**Kick-off: pneumatic framing nailer**

Framing crews and rental yards ask us for a hand-held air nailer that a carpenter can use all day between studs. We plan 30,000 a year at a factory cost near 60 dollars.

**Must fit**
- Nails collated in 30 degree strips of about 41: 50.8 to 82.6 mm long, shanks 2.87 to 3.33 mm, heads about 7 mm. It takes a full strip.
- Site air at 6.2 to 8.3 bar, through a female 3/8-18 NPT inlet.

**Must do**
- Drive the longest nail flush in framing softwood in one blow at 6.2 bar.
- Use no more than 3 standard litres of air a nail at 6.9 bar.
- Let the user set driving depth over at least 4 mm without tools, and hold the setting.
- Need no more than 35 N on the trigger at 8.3 bar.

**Size and mass**
- At most 360 mm high, so that it works upright in a 368 mm stud bay, 350 mm long and 125 mm wide.
- At most 3.3 kg, without hose and nails.

**Safety**
- As shipped, it fires only when it is pressed on the timber first and the trigger is pulled second. Neither alone may fire it, nor may the tool's own weight release it.
- Owners can change it to bump firing without new parts.
- It must not fire on an empty magazine, even when leaned on with 250 N.
- Nothing under pressure bursts below 40 bar.

**Surroundings**
- Outdoor sites: rain, sawdust, and oil mist in the air supply.

**Our shop**
We are a hand-tool maker with our own foundry and machine shop. Our casting dies carry at most three slides. Assembly is by hand at benches.

## Design

**What the brief asks of the mechanism**

The longest nail needs 82.6 mm of push, plus room for the driver above its head. I take a mean resistance of 800 N in softwood, which is 66 J; trials in timber must confirm it. The reservoir works at 8.3 bar and must survive 40. The safety linkage must tell the order of two movements, and hold against 250 N when the nails run out.

**1. Enough blow within 3 litres of air**

The stroke is 102 mm. At 6.2 bar:
- A 40 mm bore gives 1,257 mm² x 0.62 MPa = 779 N, or 79 J before losses. I expect about 60% to reach the nail, so it fails.
- A 60 mm bore sweeps 288 cm³. With return air and valve it takes about 3.2 litres at 6.9 bar, so it fails too.
- A 50 mm bore gives 1,217 N and 124 J before losses, about 74 J at the nail by estimate. It sweeps 200 cm³.

I choose 50 mm.

**2. Filling the cylinder in time**

The trigger could feed the cylinder directly, but an 8 mm passage has only 50 mm². Instead a ring-shaped poppet sits on the sleeve's rim and lifts 6 mm, which opens about π x 50 x 6 = 940 mm². The trigger only vents the room above it; reservoir air then lifts it. The same movement closes the exhaust, which leaves through the cap's front.

The hollow handle and the room round the cylinder are the reservoir, about 420 cm³, so the hose need not supply the blow.

**3. Bringing the piston back**

A return spring under the piston would need room for its closed coils below the 102 mm stroke, which makes the tool taller. I store air instead. A nylon bell round the sleeve encloses a return chamber of about 134 cm³. Air enters through eight 8 mm foot ports, and through twenty 2 mm holes under a rubber check band once the piston has passed them. When the poppet reseats, this air lifts the piston.

Reservoir air presses on the bell from outside. The sleeve's collar and the housing's seat keep its ends round. With 5,000 MPa for moist nylon, a 3 mm wall would buckle inward at about 36 bar, short of the 40. The wall is therefore 4 mm, which lifts this to about 80 bar. The extra millimetre lies inside and takes 21 cm³ from the return chamber, whose air brakes the blow by about 2 J more. That leaves about 72 J at the nail.

**4. A pressure body that three slides can form**

The housing's hollows open upward, downward and rearward only. A cap, the nose, an end plug and the trigger valve close the pressure spaces. Die-cast A380 aluminium with walls of about 4 mm round the cylinder and 2.6 mm under the grip meets the mass limit; magnesium would be lighter, but the cost aim rules it out.

Air pushes on about 9,100 mm² of cap: 7.6 kN at 8.3 bar, or 1.9 kN on each of four M5 screws. Filled corners carry their threads and tie the walls together. The sleeve is hard-anodised 6061. Its thinnest long wall is 2 mm, so the hoop stress is 0.83 x 25 / 2 = 10 MPa.

**5. Striking one nail past the next**

In a 30 degree strip the second nail's head overhangs the first. The hardened 8 mm blade therefore has a flat and a flute on its rear side. A keyed acetal seal holds its angle. The nose is cast and hardened steel with an 8.4 mm channel, and a funnel steers the nail's point into the muzzle.

**6. Tip first, trigger second**

Two valves in series would fire whichever was worked last, so they cannot enforce an order. I hang a trip lever in the trigger. The trigger lifts one end, and a sheet-steel contact element on the tip lifts the other. By layout, the valve switches at 1.9 mm of stem lift:
- tip, then trigger, gives 3.3 mm;
- either alone gives none;
- a bump on a part-pulled trigger gives 1.3 mm at most.

A second pivot hole in the trigger gives bump firing. An O-ring keeps the pivot pin, so it moves by hand.

The valve stem's seats are 5 mm wide, so air loads it with 19.6 x 0.83 = 16 N. A 10 mm seat would load it with 65 N and break the trigger limit.

The contact spring has a rate of 3.0 N/mm and is fitted 14 mm short of its free length: 42 N, against a tool weight of about 29 N.

**7. Depth by finger**

A thumbwheel with an M8 thread moves the tip 1.25 mm a turn. Four turns give 5 mm. A sprung ball on six flats holds it.

**8. Feeding 41 nails, and stopping when they run out**

The strip takes 41 x 3.33 / cos 30° = 158 mm; the follower travels 189 mm. The magazine is one aluminium extrusion. The heads ride on two 2 mm stainless wires, because the soft track would wear. A constant-force spring pulls the follower with 11.7 N. At the front, a steel bar on the follower stands over the contact element and blocks it.

In the trigger's nylon, with 30% glass, the follower would yield from about 333 N. That is 1.33 times the 250 N, and I want 1.5 times, or 375 N. Nylon with 50% glass is at least a fifth stronger, so the follower is moulded in that and should yield from about 400 N. Its shape stays, so drum and claw keep their room.

**Making them at 30,000 a year**

- Housing, cap, end plug, deflector: die cast; all but the deflector are then machined on their sealing faces. They need draft and straight cores.
- Nose and tip: investment cast steel, hardened.
- Sleeve, piston, thumbwheel, stem, spools: turned. Ring bores get lead-in cones.
- Blade: cold headed, milled, hardened, end ground.
- Contact element, lever, claw: blanked, folded and zinc plated; contact element and claw are hardened before plating. Each has one thickness throughout.
- Lockout bar: pressed and sintered.
- Trigger, follower, end cap, bell, guide, detent body: injection moulded, with draft and even walls.
- Poppet: moulded acetal, turned on its sliding faces, its lips swaged over the face ring.
- Bumper, band, grip, check band: moulded nitrile, which stands oil mist. The gasket is cut from sheet.
- Bought: screws, nuts, spring pins, O-rings, ball and feed spring. A stock 44 x 3.5 ring seals the piston, which saves a special seal's mould.

**Order at the bench**

1. Mould the grip onto the housing; glue on the band.
2. From above, load blade seal, bumper, sleeve with bell and check band, then piston with blade.
3. Build spring, poppet, exhaust seal and deflector into the cap; screw it down on its gasket.
4. From below, insert the trigger valve and pin it. Add spring, trigger and lever, then the contact guide.
5. Hang contact element, detent, thumbwheel and tip on the nose; screw the nose on and drive the guide pin.
6. Screw on the end plug.
7. Build the magazine with wires, follower, end cap and nail stop; seat it in the nose and bolt it to the plug's leg. Test for leaks.

**Check against the brief**

- Nails and full strip: met; 158 mm of strip in 189 mm of travel.
- Inlet 3/8-18 NPT: met.
- Longest nail flush at 6.2 bar: to be tested; about 72 J estimated.
- Air: about 2.5 litres estimated; to be tested.
- Depth: range met, 5 mm; whether the detent holds it under recoil is to be tested. Nothing stops the wheel there, and about ten more turns take the tip off; the thumbwheel must get an end stop, which isn't in the model yet.
- Trigger: 25 to 30 N estimated at 8.3 bar; to be tested.
- Size: met; 326 mm high with the tip fully out, 309 mm long, 110 mm wide, against 360, 350 and 125 mm.
- Mass: met; the rating is 3.0 kg of the 3.3 allowed, and so is my sum of the pieces.
- Firing order: met at nominal sizes only; the worst bump lifts the stem 1.3 mm, 0.6 mm short of switching. The tolerances from contact element through lever and trigger to the valve must still be summed against that 0.6 mm. At full pull the lever's toe overlaps the contact element by only about 1 mm, which needs a wear test. If the tip stays pressed through the recoil, a second pull fires again.
- Own weight: met, 42 N against 29 N, or about 32 N with a full strip.
- Bump firing without new parts: met.
- Empty magazine at 250 N: to be tested. The follower should yield from about 400 N, a margin of 1.6. About six nails stay in the track when the bar blocks.
- 40 bar: to be tested. I estimate 270 MPa at the housing's worst spot, against about 320 MPa for sound A380, with local yielding first. The nylon bell should buckle only at about 80 bar. Its thick wall narrows the return chamber, so both the longest nail at 6.2 bar and the piston's return must be tested with it. The cap screws would carry about 640 MPa; class 8.8 breaks at 800 MPa, but their class has yet to be specified.
- Rain, dust and oil: to be tested.
- Cost: not shown; the pieces and the bench time must be priced against the 60 dollars. Aluminium castings, the extruded magazine and stock rings serve it.
- Shop limits: met; no casting die needs more than three slides, and assembly is by hand.
- Service: the poppet's face ring is swaged in, so the two are replaced together.

**Open points**

Release waits for the thumbwheel's end stop, the tolerance sum for the firing order, the cap screws' class, the costing and the tests named above, these tests first:
- the longest nail at 6.2 bar, and the piston's return;
- the empty magazine at 250 N;
- the pressure body and the bell at 40 bar.

design.py (build123d, millimetres) builds the pieces and their assembly, and ends with product, the parts list, where each made piece names the folder of its shop programs. Its other words: bodies: what moves as one, the first standing still; joins: how the copies of a body hold; joints: a tree, each at 0 in the pose drawn; after: joints that move first; holds_by: the pair that keeps a setting, or hand, or load; lifted: off the floor for this move; flexible: thin and springy; stops: copies that meet at the end of a range; couples: gears, screws, belts and cables; followers: pushed along until they touch; springs: their two ends; order: each copy with the way it comes from, and how far; show: about six seconds of the product at work; stands: false if it is held, hung or bolted down; set: formed after fitting; comes_out: pulls right out; yearly: how many are made in a year; spec: the ratings, loads, sizes and flows of such a product. Part 1 of 2:

FILE: design.py
"""Pneumatic framing nailer. The driver's axis is z, the tip's teeth stand on z = 0, the handle points to +x."""
from functools import cache
from math import copysign, cos, radians, sin, tan

from build123d import *


CUT, KEEP, SPARE = Mode.SUBTRACT, Mode.INTERSECT, Mode.PRIVATE
DRAFT, WALL, STOCK = 1, 3, 0.5
PITCH, CLEAR = {4: 0.7, 5: 0.8, 6: 1, 8: 1.25}, {4: 4.3, 5: 5.5, 6: 6.6}
CAP_TAP, NOSE_TAP, PLUG_TAP, TIP_TAP, INLET_TAP = 15, 15.5, 12, 19, 15.5  # depths of the threads

# Housing. A row: z, front x, crease, front corner, side (from x, to x, y), rear corner, rear x
BASE, TOP = 131, 257
HULL = [(BASE, -37, (-35.5, 17), (-34.5, 32), (-25, 25, 37.5), (33.5, 32.5), 37.5),
        (160, -43, (-40, 23), (-37.5, 37), (-27.5, 27.5, 43), (37, 37.5), 41),
        (190, -47.5, (-42.5, 30), (-39.5, 41.5), (-29, 30, 47), (39.5, 41.5), 44.5),
        (225, -51, (-44, 36.5), (-41, 45.5), (-30.5, 32, 50.5), (42, 45.5), 51),
        (TOP + STOCK, -53.5, (-44.5, 40), (-41.5, 47.5), (-31, 33, 52.5), (43.5, 47.5), 59.5)]
NOSE_SCREWS = [(x, y) for x in (-26, 26) for y in (-26, 26)]
CAP_SCREWS = [(x, y) for x in (-32, 34) for y in (-44.5, 44.5)]
HULL_WALL, SIDES = 4, [(38.4, BASE), (47.8, TOP + 1)]  # the bowed walls, and the inside (y, z) of the thicker flat ones
BAND_Z, PAD_Z, BAND_TOP, BAND_T = 237, 226, 255, 2.5
FLOOR, SEAT_Z, SEAT_TOP, SEAT_D = 136, 153, 162, 74  # floor and seat of the sleeve flange
PILOT_X, PILOT_D, PILOT_LAND = 48.7, 3.5, 4.6  # passage from the trigger valve to the cap
REGISTER_D, REGISTER_H, KEY = 26, 4.5, (12, 18, 5)  # the nose's spigot centres it in the floor and keys the blade seal

# Handle. A row: x, lower z, upper z, half width
HANDLE = [(44, 211, 256, 20), (56, 209, 252, 16.5), (68, 208, 249.5, 15.7), (84, 208.5, 252, 16.3), (102, 210, 255.5, 17),
          (122, 212.5, 258.5, 17.7), (142, 214.3, 260.4, 18.5), (160, 215, 260.6, 19), (176, 215.3, 260, 19.4)]
AIRWAY, HANDLE_WALL = [(34, 225.8, 241, 10), (170, 224.2, 252.8, 13)], 2.6  # inside of the handle
GRIP_ZONE = [(77, 270), (69.5, 236, 3), (81, 231, 14), (88, 216), (90, 195), (171, 195), (162, 270)]
RIBS, RIB_PITCH, RIB_DEPTH = 7, 10.1, 0.7
END_X, PLUG_X, PLUG_Z, SPIGOT_D, SPIGOT_X, SPIGOT_L = 190, 203.5, 238.5, 30, 170, 6
PLUG_SCREWS = [(y, 230) for y in (-21, 21)]  # hold the end plug
# Air inlet 3/8-18 NPT: a taper tap cuts it 1:16 in a 19/32 inch hole, 17.1 at the mouth; it is drawn parallel, as it is half way in at hand-tight
INLET_X, INLET_H, INLET_D, INLET_DRILL, INLET_PITCH = 201, 135, 16.9, 15.1, 1.411

# Cylinder and main valve
BORE, STROKE, LIFT = 50, 102, 6
BUMPER_Z, BUMPER_TOP, RIM, COLLAR = FLOOR + 3, 162, 277, 273
PISTON_Z, PISTON_T, HUB = BUMPER_TOP + STROKE, 12, 8
BLADE_D, BLADE_FLAT, BLADE_TIP, BLADE_THREAD = 8, 0.4, 107, 12
FLUTE_D, FLUTE_X, FLUTE_END = 8, 2.6, -8.5
VALVE_D, VALVE_Z, VALVE_TOP, ROOF, HUB_Z, POST_Z = 62, 280, 294.5, 303.5, 290.5, 287.1
POST_D, SEAL_D, SEAL_TOP, WINDOW_TOP = 34, 38, 288, 291.2  # the exhaust seal is wider than the post, so pilot air shuts the open poppet
SLEEVE_PLAY = 0.8  # over the flange and under the cap's legs, so that the cap always closes on its gasket
BELL_TOP = COLLAR - 3 - SLEEVE_PLAY
GATE_SINK = 0.7  # the gates of sleeve flange and blade seal lie so much below the face, so that their scars touch nothing
PORTS = [(150.5, 8, 8), (177.5, 2, 20)]

# Cap and deflector
GASKET_T = 1
CAP_Z, CAP_RIM, CAP_SEAT, CAP_EDGE, CAP_TOP = TOP + 0.85 * GASKET_T, 265.5, 267.5, 312, 316.5
TRAY_Z, DISH_Z, LIP_Z, DEFLECTOR_TOP = 307, 310.5, 313, 320.5

# Trigger and its valve
PIVOT, LEVER_PIN, GUIDE_PIN, PULL = (50.5, 200), (73.5, 185.5), (46.8, 166.2), 26
GUIDE_PIN_D, GUIDE_LUG_D, GUIDE_EDGE = 3, 10, 6.3  # the pin lies 1.5 diameters inside a lug on each cheek, and 2 inside the guide
BOUNCE_HOLE = (56, 197.5)  # the trigger is shipped for sequential firing; pinned by this hole it also fires when the tip is bumped
VALVE_X, SPOOL_D, SPOOL_Z, SPOOL_TOP, VALVE_ROOF, VALVE_PIN_Z = 57.5, 16, 199, 212.5, 220, 206
VALVE_PINS = [(VALVE_X + side * SPOOL_D / 2, VALVE_PIN_Z) for side in (-1, 1)]
CROSS_HOLES = [(VALVE_PINS[0], 3), (VALVE_PINS[1], 3), (PIVOT, 3.1), (GUIDE_PIN, GUIDE_PIN_D)]
SLOT_X, SLOT_END, SLOT_Y, SLOT_TOP, SLOT_STOP, CHEEK_Y = 41, 92, 11.4, 204.7, 207.2, 18
TRIGGER_X, TRIGGER_UNDER = 47.3, [(56, 183.3), (71.5, 179)]
RUNNING_D = 3.4  # holes that turn on a coiled pin, which is 3.35 at most as sold
LEVER_T, LEVER_EYE, LEVER_REACH, LEVER_DROOP, TOE, TOE_ANGLE = 1.2, RUNNING_D / 2, 25.6, 4, 10.4, 70
# The valve switches at 1.9 of lift. Tip, then trigger, gives 3.3; either alone gives none; a bump on a part-pulled trigger gives 1.3 at most,
# and from 16 degrees of pull the lever's toe hangs behind the contact element
STEM_Z, STEM_LIFT, FIRED = 192.4, 5, 3.3

# Nose and work contact
FLANGE_Z, MUZZLE, BARREL, CHANNEL_D, PLATE_X, MAG_X0 = 126, 9.5, 15, 8.4, 8, 12
CHANNEL_CORE, CHANNEL_TOP, THROAT_D = 7.6, 121, 9  # the channel is cored and reamed; above it a wider throat takes the blade in
FUNNEL, FUNNEL_D, FUNNEL_LEAN, FUNNEL_L = (5.4, 0, 19.5), 5, 26, 10  # steers the nail's point from the slot's floor into the muzzle
TRAVEL, CONTACT_T, CONTACT_Z, SHIELD_X, SHIELD_TOP, LUG_Z = 8, 2, 76.5, -10.5, 103, 99
FINGER_X0, FINGER_X1, FINGER_TOP, FINGER_RAMP = 41.1, 51.6, 176, 30  # the contact element's end, up which the trip lever's toe rides
WHEEL, WHEEL_Z, WHEEL_D, SPINDLE_D, DEPTH_TURNS = (1, 20), 59.5, 14, 7, 4
DETENT_Z, DETENT_TOP, BALL_Z, KEEPER_Z, SPRING_Z, SPINDLE_FLATS = CONTACT_Z + CONTACT_T, 110, 84, 92, 100, 6

# Magazine for a 30 degree strip of nails to 82.6 x 3.33. Its lines are placed by h, their height on the driver's axis.
SLOPE, MAG_X1, MAG_CUT = 30, 240.5, 46.5
RISE = tan(radians(SLOPE))
ALONG = (cos(radians(SLOPE)), 0, sin(radians(SLOPE)))
MAG_TOP, MAG_BOTTOM, MAG_FLOOR, MAG_BACK, TRACK_Y = 106, 5, 11, 9, 2.3
ROD_D, ROD_GROOVE, ROD_Y, ROD_H, HEAD_Y = 2, 2.2, 3.6, 96.5, 4  # the nail heads ride on two rods, which slide into grooves with a mouth of 1.7
WINDOWS = [(43, 127), (127, 205)]  # from x, to x
FEED, FOLLOWER_X0, FOLLOWER_X1, FOLLOWER_IN, FOLLOWER_OUT = 189, 18.5, 86.5, -14, -28.5
STOP_X = FOLLOWER_X1 + FEED * ALONG[0]
CLAW_T, CLAW_PIN, CLAW_Y, CLAW_Z0, CLAW_Z1, CLAW_TAIL, CLAW_SPRING, CLAW_SWING = 1.5, (40, -18.5), -13, 89, 104, -29, (54.6, 94.3), 22.5
CLAW_LEG, CLAW_KNEE, CLAW_RAMP = 47, 31.85, 26
TOOTH_X, TOOTH_Y, TOOTH_Z = 15, 1.3, 76  # the claw's square face behind the last nail
LATCH_X, LATCH_Y, LATCHED = 222, -22.8, {"feed": 184.4, "claw": 20.4}  # the claw's hook, pressed in at the notch, slides behind the lip
LEG_Y, ISOLATOR_T = 14, 2  # the plug's leg behind the magazine, and the pads at its front end


def m(x, h, *radius):
    """The side-view point at x on the magazine line h."""
    return (x, h + x * RISE, *radius)


def xyz(point, y=0):
    return [point[0], y, point[1]]


def lever_z(x, above=0):
    """The height at x of the resting trip lever's underside, or of a face above it."""
    return LEVER_PIN[1] + (LEVER_EYE + above) / cos(radians(LEVER_DROOP)) - (LEVER_PIN[0] - x) * tan(radians(LEVER_DROOP))


DRUM, LOCKOUT_SCREW, LOCKOUT_H = m(66, 80), m(24, 82), (77.3, 86.7)
MAG_SCREWS, END_SCREWS = [m(158, 78.5), m(190, 78.5)], [m(230.5, MAG_FLOOR), m(213.5, 78.5)]


# Features. Each works in the BuildPart that is open. A point's third number rounds that corner.
def profile(plane, points):
    anticlockwise = sum(a[0] * b[1] - a[1] * b[0] for a, b in zip(points, points[1:] + points[:1])) > 0
    with BuildSketch(plane) as sketch:
        Polygon([p[:2] for p in (points if anticlockwise else points[::-1])], align=None)
        for x, y, radius in (p for p in points if len(p) == 3):
            fillet(sketch.vertices().sort_by_distance((x, y, 0))[0], radius)
    return sketch.sketch


def prism(plane, points, depth, draft=0, mode=Mode.ADD):
    """Extrudes an outline; it narrows by the draft, or opens if that is negative."""
    if draft >= 0:
        return extrude(profile(plane, points), depth, taper=draft, mode=mode)
    with BuildSketch(Plane(plane.origin + plane.z_dir * depth, plane.x_dir, -plane.z_dir)) as mouth:
        add(profile(Plane.XY, [(a, -b, *r) for a, b, *r in points]))
        offset(amount=depth * tan(radians(-draft)), kind=Kind.INTERSECTION)
    return extrude(mouth.sketch, depth, taper=-draft, mode=mode)


def across(points, y0, y1, draft=0, mode=Mode.ADD):
    """A side view (x, z), drawn at y0 and extruded to y1."""
    way = 1 if y1 > y0 else -1
    return prism(Plane((0, y0, 0), (1, 0, 0), (0, way, 0)), [(x, -way * z, *r) for x, z, *r in points], abs(y1 - y0), draft, mode)


def upright(points, z0, z1, draft=0, mode=Mode.ADD):
    """A plan (x, y), drawn at z0 and extruded to z1."""
    way = 1 if z1 > z0 else -1
    return prism(Plane((0, 0, z0), (1, 0, 0), (0, 0, way)), [(x, way * y, *r) for x, y, *r in points], abs(z1 - z0), draft, mode)


def rail(points, x0, x1, mode=Mode.ADD):
    """A section (y, h), run along the magazine from x0 to x1."""
    section = profile(Plane.YZ.offset(x0), [(y, h + x0 * RISE, *r) for y, h, *r in points])
    return extrude(section, (x1 - x0) / ALONG[0], dir=ALONG, mode=mode)


def turned(points, mode=Mode.ADD):
    """A half section (r, z), revolved about z."""
    return revolve(profile(Plane.XZ, points), Axis.Z, mode=mode)


def peg(at, along, d, length, draft=0, mode=Mode.ADD):
    plane, end = Plane(at, z_dir=along), d / 2 - length * tan(radians(draft))
    return add(Solid.make_cone(d / 2, end, length, plane) if draft else Solid.make_cylinder(d / 2, length, plane), mode=mode)


def hole(at, along, d, depth):
    peg(at, along, d, depth, mode=CUT)


def tapped(at, along, d, depth):
    hole(at, along, d, depth)
    hole(at, along, d - PITCH[d], depth + 2.5 * PITCH[d])


def box(a0, a1, b0, b1, *radius):
    return [(a, b, *radius) for a, b in ((a0, b0), (a1, b0), (a1, b1), (a0, b1))]


def mirrored(half):
    """A section from its half at positive first coordinate."""
    return half + [(-a, *rest) for a, *rest in reversed(half) if a]


def octagon(size, corner):
    a, b = size / 2, size / 2 - corner
    return mirrored([(b, -a), (a, -b), (a, b), (b, a)])


def groove(r, z, cord, way=1):
    """The section of an O-ring's groove, from its floor at r outward, or inward."""
    return box(r, r + way * cord, z - 0.68 * cord, z + 0.68 * cord)


def spokes(count, start=0):
    return [Rot(Z=start + 360 * k / count) for k in range(count)]


def allowance(angle, radius, t):
    return radians(abs(angle)) * (radius + (0.38 if radius <= t else 0.43) * t)


def setback(angle, radius, t):
    """What a bend takes out of the flat, against lengths measured to its outer corner."""
    return 2 * (radius + t) * tan(radians(abs(angle) / 2)) - allowance(angle, radius, t)


def folded(blank):
    """Folds a blank. A bend (from, to, angle, radius) moves what lies left of its line; the outermost comes first."""
    t = blank["t"]
    with BuildPart() as flat:
        upright(blank["outline"], 0, t)
        for x, y, d in blank["holes"]:
            hole((x, y, 0), (0, 0, 1), d, t)
        for window in blank.get("windows", []):
            upright(window, 0, t, mode=CUT)
        for x, y, d, high in blank.get("dimples", []):  # pressed downward
            for z, mode in ((0, Mode.ADD), (t, CUT)):
                peg((x, y, z), (0, 0, -1), d + 2 * high, high, 45, mode)
    part = flat.part
    for a, b, angle, radius in blank["bends"]:
        line, zone = Vector(b) - Vector(a), allowance(angle, radius, t)
        place = Location(Plane(Vector(a), line, (0, 0, 1))) * Pos(0, -zone / 2)
        solids = (part - place * Pos(-0.01, 0, -t) * Solid.make_box(line.length + 0.02, zone, 3 * t)).solids()
        fixed, *flange = sorted(solids, key=lambda s: s.distance_to((*blank["base"], 0)))
        axis = Axis((0, 0, t + radius if angle > 0 else -radius), (1 if angle > 0 else -1, 0, 0))
        bend = Solid.revolve(Face(Wire.make_polygon([(x, 0, z) for x, z in box(0, line.length, 0, t)])), abs(angle), axis)
        swing = place * Pos(axis.position) * Rot(X=angle) * Pos(-axis.position) * Pos(0, -zone) * place.inverse()
        part = fixed.fuse(place * bend, *(swing * s for s in flange))
    return blank["place"].location * part


# Housing, grip and band
def bowed(z, front, half, rear, inset=0):
    """A plan with a bowed front and rear between two faceted sides."""
    with BuildSketch(Plane.XY.offset(z)) as sketch:
        with BuildLine():
            other = [(x, -y) for x, y in half]
            Polyline(half)
            Polyline(other)
            ThreePointArc(half[0], (front, 0), other[0])
            ThreePointArc(half[-1], (rear, 0), other[-1])
        make_face()
        if inset:
            offset(amount=-inset, kind=Kind.INTERSECTION)
    return sketch.sketch


def plan(row, inset=0, z=None):
    height, front, crease, corner, (x0, x1, y), rear_corner, rear = row
    return bowed(height if z is None else z, front, [crease, corner, (x0, y), (x1, y), rear_corner], rear, inset)


@cache
def hull(inset=0):
    return Solid.make_loft([plan(row, inset).wire() for row in HULL])


def oval(rows, grow=0):
    return Solid.make_loft([Wire([Edge.make_ellipse((z1 - z0) / 2 + grow, y + grow, Plane((x, 0, (z0 + z1) / 2), (0, 0, 1), (1, 0, 0)))])
                            for x, z0, z1, y in rows])


@cache
def grip_zone():
    with BuildPart() as zone:
        for side in (-1, 1):
            across(GRIP_ZONE, 0, side * 30, -DRAFT)
    return zone.part


@cache
def butt():
    """The flared end of the handle, which housing and end plug share."""
    with BuildPart() as end:
        loft([profile(Plane.YZ.offset(x), mirrored([(27.5, 200), (27.5, 227), (23.5, top - 2, 9), (0, top)])) for x, top in ((160, 260.5), (210, 265))])
    return end.part


def seam(gap=0):
    """What lies in front of the joint between housing and end plug."""
    return [(150, 285 + gap), (END_X, 237.5 + gap), m(END_X, 112 - gap), m(150, 112 - gap)]


@cache
def housing_room():  # reservoir and return chamber
    seat = SEAT_D / 2 - STOCK
    with BuildPart() as room:
        add(hull(HULL_WALL))
        prism(Plane.YZ.offset(-70), mirrored(SIDES), 140, mode=KEEP)
        upright(box(-60, 60, -60, 60), BASE - 1, 142, mode=CUT)
        upright(box(-23, 23, -60, 60), 141, SEAT_TOP, DRAFT, CUT)
        upright(box(-60, 60, -25.5, 25.5), 141, SEAT_TOP, DRAFT, CUT)
        peg((0, 0, 141), (0, 0, 1), SEAT_D + 8.5, SEAT_TOP - 141, 3, CUT)
        upright(box(37.8, 60, -15, 15), SEAT_TOP, SLOT_TOP + WALL, 0.6, CUT)
        for side in (-1, 1):
            upright(box(40, 50, side * 8.5, side * 13, 1.5), 210, 250, -0.6)
        upright(box(PILOT_X - 5.5, 70, -PILOT_LAND - 0.6, PILOT_LAND + 0.6, 3.5), SLOT_TOP, TOP + 1, 0.6, CUT)
        for x, y in CAP_SCREWS:  # filled corners take the screws and tie the walls together
            corner = Plane(Location((x, y, SEAT_TOP), (0, 0, copysign(26, -x * y) + (0 if y > 0 else 180))))
            prism(corner, mirrored([(2, -5.5), (18, -2), (18, 18)]), TOP + 1 - SEAT_TOP, 0.55, CUT)
            peg((x, y, TOP + 1), (0, 0, -1), 4.2, 21, DRAFT)
        turned([(0, FLOOR), (34.7, FLOOR, 1.5), (35.1, SEAT_Z + STOCK), (seat, SEAT_Z + STOCK), (seat + 0.1, SEAT_TOP - 3), (seat + 1.2, SEAT_TOP),
                (seat + 1.2, SEAT_TOP + 0.1), (0, SEAT_TOP + 0.1)])  # a cone leads the flange's ring in
        for x, y in NOSE_SCREWS:
            peg((x, y, FLOOR - 1), (0, 0, 1), 12, SEAT_Z + STOCK - FLOOR + 1, 2, CUT)
        peg((0, 0, FLOOR), (0, 0, -1), REGISTER_D - 0.6, FLOOR - BASE + 2, DRAFT)
    return room.part


@cache
def trigger_room():  # trigger slot, valve bore and cored holes
    with BuildPart() as room:
        upright(box(SLOT_X, SLOT_END, -SLOT_Y, SLOT_Y), SLOT_TOP, BASE - 14, -0.7)
        upright(box(69, SLOT_END, -SLOT_Y, SLOT_Y), SLOT_TOP, SLOT_STOP, 0.7)
        upright(box(68.5, 83.5, -9.6, 9.6, 3), SLOT_TOP, 221.5, 2)
        for side in (-1, 1):
            upright(box(62, 74, side * 8, side * 11.3, 1.2), SLOT_TOP, 223, 1.2)
        peg((VALVE_X, 0, SLOT_TOP), (0, 0, 1), SPOOL_D - 0.6, VALVE_ROOF - STOCK - SLOT_TOP, DRAFT)
        add(Pos(VALVE_X, 0, SLOT_TOP) * turned([(0, 0), (8.8, 0), (8.7, 2.9), (7.5, 4.5), (0, 4.5)], SPARE))  # the spool's ring clears the pin holes
        peg((VALVE_X, 0, VALVE_ROOF - STOCK), (0, 0, 1), 9.2, 4, 2)
        peg((VALVE_X, 0, VALVE_ROOF - STOCK), (0, 0, 1), 11.4, 3.5, 20)  # leads the upper spool's ring in
        for x, y in NOSE_SCREWS:
            peg((x, y, BASE - 1), (0, 0, 1), 4.8, 17, 1.5)
            peg((copysign(22, x), copysign(33.5, y), BASE - 1), (0, 0, 1), 4, 9, 2)
    return room.part


def butt_pocket(x0, x1):  # hollows the handle's end and the plug round their screw bosses, open toward x1
    way = copysign(1, x1 - x0)
    outline = mirrored([(24.3, 205), (24.3, 224.5, 1.5), (16, 224.5, 2), (16, 235.5, 2), (22.8, 235.5, 1.5), (20.3, 256, 5.5), (0, 257.8)])
    return prism(Plane((x0, 0, 0), (0, way, 0), (way, 0, 0)), outline, abs(x1 - x0), -DRAFT, SPARE)


@cache
def handle_room():  # the airway through the handle, on both sides of the pilot passage
    with BuildPart() as room:
        add(oval(AIRWAY))
        upright([(30, -5.2), (52.2, -4.2, 2), (52.2, 4.2, 2), (30, 5.2)], 215, 250, mode=CUT)
        peg((SPIGOT_X, 0, PLUG_Z), (1, 0, 0), SPIGOT_D - 0.9, SPIGOT_L, -DRAFT)
        peg((SPIGOT_X + SPIGOT_L, 0, PLUG_Z), (-1, 0, 0), SPIGOT_D + 1.4, 3.5, 20)  # leads the plug's ring in
        add(butt_pocket(SPIGOT_X + SPIGOT_L, END_X + 1))
        for y, z in PLUG_SCREWS:
            peg((END_X, y, z), (-1, 0, 0), 4, 13, 1.5)
    return room.part


@cache
def valve_boss():
    """Guards the trigger; a lip runs round its top."""
    with BuildPart() as boss:
        for side in (-1, 1):
            across([(60, 213), (95, 213), (95, 216.5), (60, 216.5)], 0, side * 15.6, DRAFT)
        upright([(59, -16), (84, -16, 8), (94, -7, 6), (94.5, 0), (94, 7, 6), (84, 16, 8), (59, 16)], 212, 217, mode=KEEP)
        for side in (-1, 1):
            across([(60, 201), (86.5, 201, 1), (86.5, 215), (60, 215)], 0, side * 14.3, DRAFT)
    return boss.part

@cache
def housing_outside():
    with BuildPart() as end:
        add(butt())
        across(seam(), -30, 30, mode=KEEP)
        for side in (-1, 1):
            across([(140, 270), (164.5, 270), (174.5, 194), (140, 194)], 0, side * 30, -6, CUT)
    with BuildPart() as body:
        add(oval(HANDLE))
        across([(30, 190), (173, 190), (173, 213), (168, 270), (30, 270)], -30, 30, mode=KEEP)
        add(grip_zone(), mode=CUT)
        add(oval(AIRWAY, HANDLE_WALL))
        add(end.part)
        add(hull())
        add(hull(-1) & across(box(-60, -30, BASE + 2, BAND_Z - 4), -3, 3, mode=SPARE))  # front rib
        for side in (-1, 1):  # label recesses
            add(across(box(-12.3, 12.3, 150, 219.2, 3), side * 40, side * 60, -2 * DRAFT, SPARE) - hull(0.8), mode=CUT)
        upright(box(-60, 80, -60, 60), TOP + STOCK, TOP + 9, mode=CUT)
        add(extrude(plan(HULL[0]), -1, mode=SPARE) & prism(Plane.YZ.offset(-40), mirrored([(0, BASE - 0.9), (40, BASE - 0.3), (40, BASE)]), 80, mode=SPARE))
        for side in (-1, 1):
            across([(34, 135), (38, 133), (49, 143), (51.5, 189.5), (63, 200.7), (69.5, 200.7), (69.5, 210), (34, 210)], 0, side * CHEEK_Y, DRAFT)
            peg(xyz(GUIDE_PIN), (0, side, 0), GUIDE_LUG_D, CHEEK_Y, DRAFT)
            across([(40, 205), (66, 205), (66, 212), (53, 234), (40, 234)], 0, side * 15, DRAFT)
        add(valve_boss())
    return body.part


@cache
def housing_casting():
    with BuildPart() as casting:
        add(housing_outside())
        for room in (housing_room(), trigger_room(), handle_room()):
            add(room, mode=CUT)
    return casting.part

@cache
def make_housing():
    with BuildPart() as housing:
        add(housing_casting())
        for z0, z1 in ((BASE - 1, BASE), (TOP, TOP + 1)):
            upright(box(-60, 64, -60, 60), z0, z1, mode=CUT)
        hole((0, 0, SEAT_Z), (0, 0, 1), SEAT_D, SEAT_TOP - SEAT_Z + 1)
        hole((0, 0, BASE), (0, 0, 1), REGISTER_D, FLOOR - BASE)
        hole((PILOT_X, 0, TOP), (0, 0, -1), PILOT_D, TOP - VALVE_ROOF + 3)
        hole((VALVE_X, 0, SLOT_TOP), (0, 0, 1), SPOOL_D, VALVE_ROOF - SLOT_TOP)
        hole((VALVE_X, 0, VALVE_ROOF), (0, 0, 1), 10, 10)
        hole((SPIGOT_X, 0, PLUG_Z), (1, 0, 0), SPIGOT_D, SPIGOT_L + 1)
        for x, y in CAP_SCREWS:
            tapped((x, y, TOP), (0, 0, -1), 5, CAP_TAP)
        for x, y in NOSE_SCREWS:
            tapped((x, y, BASE), (0, 0, 1), 6, NOSE_TAP)
        for y, z in PLUG_SCREWS:
            tapped((END_X, y, z), (-1, 0, 0), 5, PLUG_TAP)
        for (x, z), d in CROSS_HOLES:
            hole((x, -25, z), (0, 1, 0), d, 50)
    return housing.part


def make_grip():
    with BuildPart() as ribs:
        for k in range(RIBS):
            across([(x + k * RIB_PITCH, z) for x, z in ((76, 268), (90.7, 236), (93.5, 236), (97.5, 228), (100.5, 228), (81, 268))], -25, 25)
        add(oval(HANDLE, -RIB_DEPTH), mode=CUT)
    with BuildPart() as grip:
        add(oval(HANDLE))
        add(grip_zone(), mode=KEEP)
        add(ribs.part, mode=CUT)
        add(oval(AIRWAY, HANDLE_WALL), mode=CUT)
        add(valve_boss(), mode=CUT)
    return grip.part


def make_band():
    face = HULL[-1][4][2] + BAND_T
    pad = [(-30, BAND_TOP), (-30, BAND_Z), (-20, PAD_Z), (23.5, PAD_Z), (32.5, BAND_Z), (32.5, BAND_TOP)]
    with BuildPart() as grooves:
        for x in range(-50, 30, 10):
            across([(x, BAND_TOP), (x + 2, BAND_TOP), (x + 32, BAND_TOP - 30), (x + 30, BAND_TOP - 30)], -face, 0.8 - face)
        across([(-28.5, BAND_TOP - 1.5), (-28.5, BAND_Z + 0.5), (-19.5, PAD_Z + 1.5), (23, PAD_Z + 1.5), (31, BAND_Z + 0.5), (31, BAND_TOP - 1.5)], -60, 0, mode=KEEP)
    with BuildPart() as band:
        loft([plan(HULL[-2], -2, BAND_Z - 2), plan(HULL[-2], -3.6, BAND_Z), plan(HULL[-1], 0.3 - BAND_T, BAND_TOP)], ruled=True)
        across(pad, -face, face)
        add(hull(), mode=CUT)
        upright(box(0, 70, -21, 21), PAD_Z, TOP, mode=CUT)
        add(grooves.part, mode=CUT)
        add(grooves.part.mirror(Plane.XZ), mode=CUT)
    return band.part


# Cap
def cap_plan(z, inset):
    return bowed(z, -51, [(-42.5, 35.5), (-31.5, 36), (-24.5, 43), (-23, 49.5), (-13, 51), (15, 51), (25, 49.5), (26.5, 43), (33.5, 36), (45, 35.5)], 57.5, inset)


@cache
def cap_casting():
    low, valve, post = CAP_Z - STOCK, VALVE_D / 2 - STOCK, POST_D / 2 + STOCK
    with BuildPart() as room:  # valve bore, hollow post and exhaust holes
        extrude(plan(HULL[-1], 4.5, low), CAP_RIM - WALL - low, taper=3)
        for x, y in CAP_SCREWS:
            peg((x, y, low), (0, 0, 1), 12, CAP_RIM - low, -3, CUT)
        loft([cap_plan(low, 2.8), cap_plan(CAP_EDGE - 2, 5), cap_plan(CAP_TOP - WALL, 7.5)], ruled=True)
        peg((0, 0, ROOF), (0, 0, 1), 75, 12, -2, CUT)
        upright(box(-60, 0, -26, 26), ROOF - 2, CAP_TOP, -2, CUT)
        turned([(0, VALVE_Z), (valve + 4.2, VALVE_Z), (valve + 4.5, ROOF), (0, ROOF)], CUT)
        for place in spokes(4, 45):  # legs that hold the sleeve down
            add(place * upright(box(28, valve + 3.8, -5, 5), VALVE_Z, COLLAR + SLEEVE_PLAY, 2, SPARE), mode=CUT)
        rib = across([(PILOT_X - 5, low), (33, 281), (33, CAP_TOP), (70, CAP_TOP), (70, low)], -9, 9, mode=SPARE)  # round the pilot passage
        add(rib & upright(box(30, 70, -PILOT_LAND, PILOT_LAND), low, CAP_TOP, -0.6, SPARE), mode=CUT)
        turned([(0, COLLAR - 1), (valve + 1.2, COLLAR - 1), (valve + 1.1, VALVE_Z), (valve + 0.2, VALVE_Z + 1.4), (valve - 0.1, ROOF), (post + 0.1, ROOF),
                (post - 0.1, WINDOW_TOP + 1.6), (post - 1.1, WINDOW_TOP), (13.8, WINDOW_TOP), (13.6, ROOF), (7, ROOF), (6.5, HUB_Z), (4.75, HUB_Z), (4.6, POST_Z), (0, POST_Z)])
        for place in spokes(6):  # feet that back the exhaust seal
            add(place * upright(box(13.8, post - 1.3, -2.4, 2.4), WINDOW_TOP, SEAL_TOP, 2, SPARE), mode=CUT)
    with BuildPart() as cap:
        loft([plan(HULL[-1], 0, low), plan(HULL[-1], 0.3, CAP_RIM)], ruled=True)
        loft([cap_plan(CAP_RIM, 0), cap_plan(CAP_EDGE, 2.2), cap_plan(CAP_TOP, 5)], ruled=True)
        for x, y in CAP_SCREWS:  # raised seats
            seat = upright(box(x - 14, x + 14, y - 13, y + 13), CAP_RIM, CAP_SEAT, 30, SPARE)
            add(seat & loft([plan(HULL[-1], 0.3, CAP_RIM), plan(HULL[-1], 0.8, CAP_SEAT)], mode=SPARE))
            peg((x, y, CAP_SEAT), (0, 0, -1), 5.2, CAP_SEAT - low, 1.5, CUT)
        add(room.part, mode=CUT)
        peg((0, 0, TRAY_Z), (0, 0, 1), 68, 12, -4, CUT)
        upright(box(-60, 0, -23, 23), TRAY_Z, CAP_TOP + 1, -4, CUT)  # exhaust slot, with its sill and teeth
        across([(-44, TRAY_Z), (-54, TRAY_Z), (-54, TRAY_Z - 6)], -23, 23, mode=CUT)
        for y in (-13.5, -4.5, 4.5, 13.5):
            upright(box(-42.5, -35, y - 1.8, y + 1.8, 1.5), TRAY_Z, LIP_Z - 0.5, 4)
        peg((0, 0, TRAY_Z), (0, 0, 1), 14, DISH_Z - TRAY_Z, 3)
        peg((0, 0, POST_Z), (0, 0, 1), 5.9, DISH_Z - POST_Z, 1.2, CUT)
        for place in spokes(6, 30):
            add(place * peg((10.3, 0, ROOF), (0, 0, 1), 6.2, TRAY_Z - ROOF, 2, SPARE), mode=CUT)
    return cap.part


CAP_PASSAGE = Vector(29 - PILOT_X, 0, 301 - CAP_Z)  # pilot air to the room above the poppet


def make_cap():
    with BuildPart() as cap:
        add(cap_casting())
        upright(box(-60, 64, -60, 60), CAP_Z - 1, CAP_Z, mode=CUT)
        turned(box(25, VALVE_D / 2, COLLAR, VALVE_TOP), CUT)
        turned(box(POST_D / 2, 25, SEAL_TOP, ROOF), CUT)
        hole((0, 0, POST_Z), (0, 0, 1), 6.2, 30)
        for x, y in CAP_SCREWS:
            hole((x, y, CAP_Z), (0, 0, 1), CLEAR[5], CAP_SEAT - CAP_Z)
        hole(Vector(PILOT_X, 0, CAP_Z) - CAP_PASSAGE.normalized() * 2, CAP_PASSAGE, PILOT_D, CAP_PASSAGE.length + 2)
    return cap.part


def make_gasket():
    with BuildPart() as gasket:
        extrude(plan(HULL[-1], 0, 0), GASKET_T)
        with BuildSketch():
            add(plan(HULL[-1], 4.5, 0))
            with Locations(CAP_SCREWS):
                Circle(6, mode=CUT)
            with Locations((PILOT_X + 5, 0)):
                SlotOverall(21, 11, mode=CUT)
            with Locations(CAP_SCREWS):
                Circle(CLEAR[5] / 2)
            with Locations((PILOT_X, 0)):
                Circle(2)
        extrude(amount=GASKET_T, mode=CUT)
    return gasket.part


def make_deflector():
    top, lip, t = DEFLECTOR_TOP - DISH_Z, LIP_Z - DISH_Z, 2

    def spout(inset, mode):
        body = across([(-46 + inset, lip), (-44.5 + inset, top - 0.5 - inset, 6 - inset), (-21, top - 0.5 - inset), (-21, lip)], -25, 25, mode=SPARE)
        ends = extrude(profile(Plane.YZ, mirrored([(22.5 - inset, lip), (20.5 - inset, top - inset, 5.5 - inset)])), -50, mode=SPARE)
        add(body & ends, mode=mode)

    with BuildPart() as room:
        turned([(14.2, 0), (19.3, top - t), (27.8, top - t, 4), (29, lip), (29, 0)])
        spout(t, Mode.ADD)
    with BuildPart() as deflector:
        turned([(3.3, 0), (14.2, 0), (15.8, lip), (31, lip), (29.5, top, 6), (18, top), (13, 2.5, 1.5), (3.3, 2.5)])
        spout(0, Mode.ADD)
        add(room.part, mode=CUT)
    return deflector.part


# Main valve and cylinder
SEAL_Z = PISTON_Z + PISTON_T


def make_exhaust_seal():
    """The piston rests on its skirt; the lifted poppet's lower ring closes round its rim."""
    r, top, hub, lip = SEAL_D / 2, SEAL_TOP - SEAL_Z, HUB_Z - SEAL_Z, POST_Z - SEAL_Z - 0.5
    with BuildPart() as seal:
        turned([(6.35, 0), (10.7, 0), (11, top - 5), (r - 1, top - 5), (r - 0.03, top - 3.6), (r + 0.01, top), (13.5, top), (8, hub), (4.8, hub), (4.85, lip), (6.2, lip)])
    return seal.part


POPPET_H, SKIRT_H, POPPET_FLOOR, RECESS = ROOF - RIM - LIFT, 10, 4.7, (21, 14.3)
OUTER_RING, INNER_RINGS = (29, 6.3, 2.5), [(SEAL_D / 2 + 1.6, 2.35, 2), (POST_D / 2 + 1.6, 16.8, 2)]  # groove floor, height, cord
# The face ring's groove. It is moulded open, with a bead on each lip; the beads are swaged hot over the ring and hold it.
FACE_GROOVE = [(26.75, 0), (26.25, 0.7), (26.25, 2.1), (29.25, 2.1), (29.25, 0.9), (28.75, 0.2)]
OPEN_GROOVE = [(25.45, 0), (26.25, -0.45), *FACE_GROOVE[2:4], (29.25, -0.25), (30.05, 0.2)]


def poppet_moulding(face_groove):
    skirt, wide, narrow, (_, step) = VALVE_D / 2 + 0.15, SEAL_D / 2 - 0.15, POST_D / 2 - 0.15, RECESS
    with BuildPart() as poppet:
        turned([(wide + 0.05, 0), *face_groove, (skirt + 0.1, face_groove[-1][1]), (skirt, SKIRT_H), (27.4, SKIRT_H), (27.3, POPPET_FLOOR, 0.5), (23.3, POPPET_FLOOR),
                (23.15, step + 1.5), (21.1, step + 3.2), (21, POPPET_H - 0.6), (18, POPPET_H), (narrow - 0.05, POPPET_H), (narrow + 0.05, step), (wide - 0.1, step)])
    return poppet.part


def make_poppet(face_groove=FACE_GROOVE):
    with BuildPart() as poppet:
        add(poppet_moulding(face_groove))
        turned(box(VALVE_D / 2 - 0.15, 35, 0, SKIRT_H), CUT)
        for r, z0, z1 in ((SEAL_D / 2 + 0.15, 0, POPPET_FLOOR), (RECESS[0], POPPET_FLOOR, RECESS[1]), (POST_D / 2 + 0.15, RECESS[1], POPPET_H)):
            hole((0, 0, z0), (0, 0, 1), 2 * r, z1 - z0)
        for section in (groove(*OUTER_RING), *(groove(*ring, -1) for ring in INNER_RINGS)):
            turned(section, CUT)
    return poppet.part


# Outside of the sleeve from its foot: radius, and the height to which it runs
SLEEVE_RING = BELL_TOP - 6
SLEEVE = [(29.5, 168), (27.5, 181.8), (29.5, 183.8), (27, SLEEVE_RING - 4), (30.05, SLEEVE_RING - 1.7), (28.25, SLEEVE_RING + 1.7), (30.05, COLLAR - 3), (33, COLLAR), (29.5, RIM)]
FOOT_D, FOOT_DEPTH, RELIEF = 54, 7.4, (9.5, 20)  # the bumper's seat, and the recess into which it bulges


def stepped(steps, start=0):
    """The corners of a shaft's outline from (radius, end) steps."""
    ends = [start] + [z for _, z in steps]
    return [(r, z - start) for (r, _), z0, z1 in zip(steps, ends, ends[1:]) for z in (z0, z1)]


def make_sleeve():
    r, top = BORE / 2, RIM - FLOOR
    with BuildPart() as sleeve:
        turned(stepped(SLEEVE, FLOOR) + [(r + 0.6, top), (r, top - 2), (r, FOOT_DEPTH), (FOOT_D / 2, FOOT_DEPTH), (FOOT_D / 2, 0)])
        turned(box(r - 1, FOOT_D / 2, *RELIEF), CUT)
        for z, d, count in PORTS:
            for k in range(count):
                hole((0, 0, z - FLOOR), Vector(1, 0, 0).rotate(Axis.Z, 360 * k / count), d, 31)
    return sleeve.part


FLANGE_BORE, FLANGE_STEP, BELL = 60.5, 2.8, BELL_TOP - SEAT_Z


def make_sleeve_flange():
    """A bell between the housing's seat and the sleeve; it encloses the return chamber. Its lower ring lies under the rim; a cone leads the sleeve's ring in."""
    rim, bore = SEAT_D / 2 - 0.15, FLANGE_BORE / 2
    with BuildPart() as flange:
        turned([(32.8, 0), (35.4, 0), (35.4, FLANGE_STEP), (rim, FLANGE_STEP), (35.8, BELL - 14), (33.6, BELL - 8), (33.2, BELL), (bore + 0.9, BELL),
                (bore - 0.03, BELL - 2.5), (bore + 0.04, BELL - 10), (31.85, BELL - 15)])
        upright(box(bore, rim, -2.5, 2.5), BELL - GATE_SINK, BELL, mode=CUT)  # pocket for the gate
    return flange.part


def make_check_band():
    with BuildPart() as band:
        turned([(27.2, 0), (29.7, 0), (29.7, 6), (28.7, 7), (28.7, 13.5), (27.2, 13.5)])
    return band.part


def make_bumper():
    top = BUMPER_TOP - BUMPER_Z
    with BuildPart() as bumper:
        turned([(14, 0), (26.9, 0), (26.9, 5), (23.5, 5), (20.5, top, 3), (11, top, 2)])
    return bumper.part


def key(play=0):
    wide, long, radius = KEY
    return box(-wide / 2 - play, wide / 2 + play, -long / 2 - play, long / 2 + play, radius)


def make_blade_seal():
    r = FOOT_D / 2 - 0.2
    with BuildPart() as seal:
        peg((0, 0, 0), (0, 0, 1), 2 * r, BUMPER_Z - FLOOR)
        upright(box(r - GATE_SINK, FOOT_D, -r, r), 0, BUMPER_Z - FLOOR, mode=CUT)  # flat for the gate
        upright(key(), 0, -3)
        with BuildSketch():
            Circle(BLADE_D / 2 + 0.15)
            split(bisect_by=Plane.YZ.offset(BLADE_FLAT + 0.15), keep=Keep.BOTTOM)
            with Locations((FLUTE_X, 0)):
                Circle(FLUTE_D / 2 - 0.15, mode=CUT)
        extrude(amount=-3, mode=CUT)
        peg((0, 0, 0), (0, 0, 1), BLADE_D + 0.8, BUMPER_Z - FLOOR, -DRAFT, CUT)
    return seal.part


PISTON = [(9, HUB), (BORE / 2 - 0.15, HUB + 3.6), (22.1, HUB + 8.4), (BORE / 2 - 0.15, HUB + PISTON_T)]


def make_piston():
    with BuildPart() as piston:
        turned([(0, 0), *stepped(PISTON), (0, HUB + PISTON_T)])
        tapped((0, 0, 0), (0, 0, 1), 8, BLADE_THREAD + 2)
    return piston.part


BLADE_L, BLADE_COLLAR = PISTON_Z - HUB - BLADE_TIP, (6.5, 3.5)


def make_blade():  # hardened driver
    """Its collar bears on the piston's hub at z = 0; flat and flute let it pass the head of the second nail, which overhangs the first."""
    r, (collar, high) = BLADE_D / 2, BLADE_COLLAR
    with BuildPart() as blade:
        turned([(0, -BLADE_L), (r, -BLADE_L), (r, -high, 0.8), (collar, -high, 0.5), (collar, 0, 0.5), (3.6, 0), (3.6, 1.3), (4, 1.3), (4, BLADE_THREAD), (0, BLADE_THREAD)])
        across([(BLADE_FLAT, -BLADE_L - 1), (10, -BLADE_L - 1), (10, -6), (BLADE_FLAT, -6, 1)], -5, 5, mode=CUT)
        hole((FLUTE_X, 0, FLUTE_END), (0, 0, -1), FLUTE_D, BLADE_L)
        with Locations((FLUTE_X, 0, FLUTE_END)):
            Sphere(FLUTE_D / 2, mode=CUT)
    return blade.part


# Nose and work contact
HOOD_X, LEDGE_X, ISOLATED, ISOLATOR = 20, 18.5, 0.85 * ISOLATOR_T / ALONG[0], box(-3, 3, -3.5, 3.5, 1)


def nail_way(x1, mode=CUT):  # slot for the shanks and window for the heads
    return prism(Plane.YZ, mirrored([(2, FUNNEL[2]), (2, 95), (3.9, 97), (3.9, 110)]), x1, mode=mode)


@cache
def nose_casting():
    with BuildPart() as nose:
        extrude(plan(HULL[0], z=BASE + STOCK), -3 - STOCK)
        peg((0, 0, BASE), (0, 0, 1), REGISTER_D + 2 * STOCK, REGISTER_H + STOCK)
        upright(octagon(66, 4), FLANGE_Z, BASE - 3)
        upright(octagon(BARREL, 4.4), MUZZLE, FLANGE_Z)
        peg((*WHEEL, FLANGE_Z), (0, 0, -1), 7.2, 3, 8)  # seats the contact spring
        across([(0, 12), (7, 12), (9, 18), (9, 46), (0, 46)], -4.5, 4.5)
        across(box(0, PLATE_X, 45, FLANGE_Z), -6, 6)
        across([(-18, FLANGE_Z), (-7, FLANGE_Z), (-7, 114)], -2.5, 2.5)
        across([(-7, CONTACT_Z), (-13, CONTACT_Z, 0.8), (-13, 74, 1), (-7, 70)], -3, 3)  # the contact element rests on this lug
        across(box(-12, -7, LUG_Z, LUG_Z + 10.5), -1.7, 1.7)  # and slides behind this one
        upright(box(-14, -11.7, -4, 4, 1), LUG_Z, LUG_Z + 10.5)
        rail([(9, 39), (-15, 39), (-15, 47), (-18, 47), (-18, 56), (-15, 56), (-15, 69), (-12.5, 69), (-12.5, 81.6), (-6, 81.6), (-6, 87.3),
              (-22, 88.5), (-22, 100.8), (-12.5, 100.8), (-12.5, 111), (9, 111)], PLATE_X, MAG_X0)
        across(box(PLATE_X, MAG_X0, 114, FLANGE_Z), -9, 9)
        roof = MAG_TOP + ISOLATED
        rail([(12.5, 97.8), (12.5, 111), (-12.5, 111), (-12.5, 100.8), (-22, 100.8), (-22, 97.8), (-9.3, 97.8), (-9.3, roof), (9.3, roof), (9.3, 97.8)], MAG_X0, HOOD_X)
        rail(box(9, 12.5, 97.8, 111), PLATE_X, MAG_X0)
        rail(box(-15, -7.3, 39, 44 - ISOLATED), MAG_X0, LEDGE_X)
        rail(box(-22, -7.5, 93.5, 97.8), MAG_X0 - 0.5, MAG_X0, CUT)  # room for the feed spring's hook
        nail_way(MAG_X0)
        hole((0, 0, 0), (0, 0, 1), CHANNEL_CORE, FLOOR)
    return nose.part


FUNNEL_WAY, KEY_FLOOR = Vector(0, 0, -1).rotate(Axis.Y, FUNNEL_LEAN), FLOOR - 3.2

def make_nose():
    r, top = REGISTER_D / 2 - 0.03, BASE + REGISTER_H
    with BuildPart() as nose:
        add(nose_casting())
        turned([(0, top), (r, top), (r, BASE), (60, BASE), (60, top + 1), (0, top + 1)], CUT)
        upright(key(0.1), KEY_FLOOR, top, mode=CUT)
        hole((0, 0, 0), (0, 0, 1), CHANNEL_D, CHANNEL_TOP)
        hole((0, 0, CHANNEL_TOP), (0, 0, 1), THROAT_D, FLOOR - CHANNEL_TOP)
        hole(Vector(FUNNEL) - FUNNEL_WAY * 20, FUNNEL_WAY, FUNNEL_D, 20 + FUNNEL_L)
        for x, y in NOSE_SCREWS:
            hole((x, y, FLANGE_Z), (0, 0, 1), CLEAR[6], BASE - FLANGE_Z)
    return nose.part


def make_isolator():  # cushions the magazine in the nose
    with BuildPart() as pad:
        upright(ISOLATOR, 0, ISOLATOR_T)
    return pad.part


TEETH = [(-9, -1), (-7.5, 6.5, 1.5), (-4.5, 6.5, 1.5), (-3.5, 3), (-2, 3), (-1, 6.5, 1.5), (2, 6.5, 1.5), (3.5, -1)]


@cache
def tip_casting():
    x, y = WHEEL
    with BuildPart() as tip:
        upright(octagon(21, 6), 0, 33)
        across(box(-2, 12, 24.5, 34), -11, 0, mode=CUT)
        across(box(6.5, 12, 0, 34), -11, 11, mode=CUT)
        across(TEETH, -11, 11, mode=CUT)
        for side in (-1, 1):
            extrude(profile(Plane.YZ.offset(-4), [(side * 9, 3), (side * 13, 3), (side * 11, 21), (side * 9, 21)]), 2.4)
        peg((x, y, 34), (0, 0, 1), 13, WHEEL_Z - 34)
        add(Solid.make_loft([Wire.make_circle(r, Plane((x, v, z))) for r, v, z in ((2.5, 8.3, 20), (6.5, y, 34))]))
        extrude(profile(Plane.YZ.offset(x - 2.5), [(8, 22), (y, 34), (y, WHEEL_Z - 2), (8, WHEEL_Z - 2)]), 5)
        upright(octagon(BARREL + 0.5, 4.55), -1, WHEEL_Z, mode=CUT)
        upright(box(0, 12, -4.8, 4.8), -1, 34, mode=CUT)
    return tip.part


def make_tip():
    with BuildPart() as tip:
        add(tip_casting())
        tapped((*WHEEL, WHEEL_Z), (0, 0, -1), 8, TIP_TAP)
    return tip.part


# Thumbwheel from the end of its M8 thread: radius, and the height to which it runs
THUMB_Z = WHEEL_Z - 17
THUMBWHEEL = [(4, WHEEL_Z - 3), (3.1, WHEEL_Z), (WHEEL_D / 2, 73), (5, CONTACT_Z), (SPINDLE_D / 2, 98)]
KEEPER_GROOVE, SPINDLE_CONE = (2.1, 1.4), 1.4  # radius and width of the groove's floor; its flanks and the end are coned to pass the detent ball

def make_thumbwheel():
    (r, end), (floor, wide), z = stepped(THUMBWHEEL, THUMB_Z)[-1], KEEPER_GROOVE, KEEPER_Z - THUMB_Z
    with BuildPart() as wheel:
        turned([(0, 0), *stepped(THUMBWHEEL, THUMB_Z)[:-1], (r, end - SPINDLE_CONE), (r - SPINDLE_CONE, end), (0, end)])
        turned([(floor, z - wide / 2), (floor + 2, z - wide / 2 - 2), (floor + 2, z + wide / 2 + 2), (floor, z + wide / 2)], CUT)
        with BuildSketch(Plane.XY.offset(BALL_Z - THUMB_Z)):  # six flats for the detent ball
            Circle(5)
            RegularPolygon(SPINDLE_FLATS / 2, 6, major_radius=False, rotation=30, mode=CUT)
        extrude(amount=2, both=True, mode=CUT)
    return wheel.part


KEEPER_X, DETENT_FLOOR = -3.8, 11.5


def detent_moulding():
    top, seat = DETENT_TOP - DETENT_Z, SPRING_Z - DETENT_Z
    with BuildPart() as body:
        peg((0, 0, 0), (0, 0, 1), 14.6, top, 0.6)
        across([(-8, 0), (-6.4, 0), (-6.5, 2.5), (-8, 2.5)], -5, 5, mode=CUT)  # clears the shield's bend
        upright(box(0, 13.5, -3, 3, 1), 0, 9, DRAFT)  # holds ball and spring
        upright(box(SHIELD_X + CONTACT_T + 0.2 - WHEEL[0], -6.5, -5, 5), 2.5, 18, 0.6)  # lies against the shield
        peg((0, 0, 0), (0, 0, 1), SPINDLE_D + 0.5, seat - 2, 0.5, CUT)
        peg((0, 0, top), (0, 0, -1), 10.8, top - seat, DRAFT, CUT)
    return body.part


def make_detent_body():
    with BuildPart() as body:
        add(detent_moulding())
        hole((DETENT_FLOOR, 0, BALL_Z - DETENT_Z), (-1, 0, 0), 3.2, 25)
        hole((KEEPER_X, -10, KEEPER_Z - DETENT_Z), (0, 1, 0), 3, 20)
    return body.part


def contact_blank():
    t, r, outer, wing_y, arm_y, deck, x0, x1 = CONTACT_T, 3, 33, -12, 11, 146.5, 51, 62
    s = setback(90, r, t)
    shield = lambda y, z, *r: (SHIELD_X - (z - CONTACT_Z) + s, y, *r)
    wing = lambda x, z, *r: shield(wing_y - (x - SHIELD_X) + s, z, *r)
    arm = lambda x, z, *r: (x, arm_y - (z - CONTACT_Z) + s, *r)
    bridge = lambda x, y, *r: arm(x, deck + arm_y + t - y - s, *r)
    finger = lambda x, z, *r: bridge(x, -t / 2 - (z - deck + t) + s, *r)
    slot, (pin_x, pin_z), ramp_foot = LUG_Z - TRAVEL, GUIDE_PIN, FINGER_TOP - (FINGER_X1 - FINGER_X0) * tan(radians(FINGER_RAMP))
    outline = [(9, 9.5, 2), (12, 18.5, 1.2), (20, 18.5, 1.2), arm(20, 93, 8), arm(x0, 124, 8), finger(x0, deck + 4.5, 1), finger(FINGER_X0, deck + 7, 1.5),
               finger(FINGER_X0, ramp_foot, 1), finger(FINGER_X1, FINGER_TOP), finger(FINGER_X1, deck + 11.5, 3), finger(x1, deck + 4.5, 2), arm(x1, 117, 8), arm(33, 88, 8),
               (33, outer, 6), shield(outer, 83.5, 2), shield(12.5, SHIELD_TOP, 2), shield(2, SHIELD_TOP, 1), shield(2, slot), shield(-2, slot), shield(-2, SHIELD_TOP, 1), wing(-2, SHIELD_TOP, 1.5), wing(-2, 82.5, 2), wing(*m(1, 82)),
               wing(*m(7.5, 82, 1)), wing(7.5, CONTACT_Z, 1), shield(6.5, CONTACT_Z, 1), shield(6.5, 83.5, 1.2), shield(9.5, 83.5, 1.2)]
    half = RUNNING_D / 2
    pin_slot = box(pin_x - half, pin_x + half, pin_z - TRAVEL - half - 0.3, pin_z + half + 0.3, half - 0.1)
    line, key_hole = SHIELD_X + s / 2, (*NOSE_SCREWS[-1], 6.5)  # lets a key reach the nose screw above it
    return {"t": t, "outline": outline, "holes": [(*WHEEL, SPINDLE_D + 0.3), key_hole], "base": (15, 25), "place": Plane.XY,
            "windows": [[finger(*p) for p in pin_slot]],  # runs on the guide's pin
            "bends": [(bridge(x1, (s - t) / 2), bridge(x0, (s - t) / 2), 90, r), (arm(x1, deck - s / 2), arm(x0, deck - s / 2), -90, r),
                      (shield(wing_y + s / 2, CONTACT_Z), shield(wing_y + s / 2, SHIELD_TOP), 90, r),
                      ((33, arm_y + s / 2), (20, arm_y + s / 2), 90, r), ((line, 9.5), (line, outer), 90, r)]}


def make_upper_contact():
    with BuildPart() as contact:
        add(folded(contact_blank()))
    return contact.part


GUIDE_BACK = 58


def guide_moulding():  # guides the contact element
    """About its pin. Four legs stand on the housing; the back rises to stop the trigger."""
    (x, z), ((x0, z0), (x1, z1)), low, high = GUIDE_PIN, TRIGGER_UNDER, -GUIDE_EDGE, 8
    top = [(at - x, z0 + (at - x0) * (z1 - z0) / (x1 - x0) - z) for at in (GUIDE_BACK, GUIDE_BACK + 3)]
    gap = CONTACT_T / 2 + 0.2
    with BuildPart() as guide:
        across([*top, (top[1][0], low), (top[0][0], low)], -11.2, 11.2)
        upright(box(0, 20, -gap, gap), low, low + 2.1, mode=CUT)  # clears the lifted contact element
        for y0, y1 in ((gap, 3.8), (8.6, 11.2)):
            for side in (-1, 1):
                extrude(profile(Plane.YZ.offset(GUIDE_BACK - x), box(side * y0, side * y1, low, high)), GUIDE_BACK - SLOT_X + 0.3, dir=(-1, 0, 0), taper=0.6)
    return guide.part


def make_contact_guide():
    with BuildPart() as guide:
        add(guide_moulding())
        hole((0, -12, 0), (0, 1, 0), GUIDE_PIN_D, 24)
    return guide.part


# Trigger and its valve
def about_pivot(points):
    return [(x - PIVOT[0], z - PIVOT[1], *r) for x, z, *r in points]


@cache
def trigger_pocket():  # room for the trip lever
    with BuildPart() as pocket:
        extrude(profile(Plane.YZ.offset(-10), mirrored([(8.4, -25), (8.8, 8)])), 50)
        across(about_pivot([(40, 178), (56, 178), (56.2, 184.8), (59.5, lever_z(59.5)), (62, 184.5), (72.5, 181.6), (76.4, 179, 1), (80.5, 192), (81, 208), (40, 208)]), -10, 10, mode=KEEP)
    return pocket.part


def make_trigger():
    """Pinned for sequential firing. On its rear hole it rests by its front corners on the slot's roof."""
    side_view = about_pivot([(TRIGGER_X, 183.5), TRIGGER_UNDER[0], (*TRIGGER_UNDER[1], 3), (76.5, 172.5, 2), (83, 191.5, 1), (76.5, 195.6, 1), (70.5, 192.5, 3),
                             (59, 200.2), (51, 203.2), (TRIGGER_X, 203.2, 3.1)])
    with BuildPart() as trigger:
        for side in (-1, 1):
            across(side_view, 0, side * 11, 0.7)
            extrude(profile(Plane.YZ.offset(-5), [(side * 12, -13.2), (side * 7, -25.7), (side * 12, -25.7)]), 40, dir=(1, 0, -0.1), mode=CUT)  # facet at the finger
            with BuildSketch(Plane.XZ.offset(side * 11)):  # fields for the mode marks
                with Locations(Location((16, -10), -25)):
                    SlotOverall(11, 6.5)
                with Locations(Location((6.3, -8), 60)):
                    SlotOverall(8, 4.2)
            extrude(amount=0.4, both=True, mode=CUT)
        add(trigger_pocket(), mode=CUT)
        for (x, z), d in zip(about_pivot([PIVOT, BOUNCE_HOLE, LEVER_PIN]), (3.2, 3.2, 3)):
            hole((x, -12, z), (0, 1, 0), d, 24)
    return trigger.part


def lever_blank():  # lifts the stem when trigger and contact element lift its two ends
    curl, s = allowance(270, LEVER_EYE, LEVER_T), setback(TOE_ANGLE, LEVER_T, LEVER_T)
    half = [(s - LEVER_REACH - TOE, 4.5, 1), (-8, 4.5, 2), (-4, 8.2, 1.5), (curl + LEVER_T + 0.05, 8.2)]
    return {"t": LEVER_T, "outline": half + [(x, -y, *r) for x, y, *r in reversed(half)], "holes": [], "base": (-15, 0), "place": Plane.XY.offset(LEVER_EYE),
            "bends": [((curl / 2, 8.2), (curl / 2, -8.2), -270, LEVER_EYE), ((s / 2 - LEVER_REACH, -4.5), (s / 2 - LEVER_REACH, 4.5), -TOE_ANGLE, LEVER_T)]}


def make_trip_lever():
    with BuildPart() as lever:
        add(folded(lever_blank()))
    return lever.part
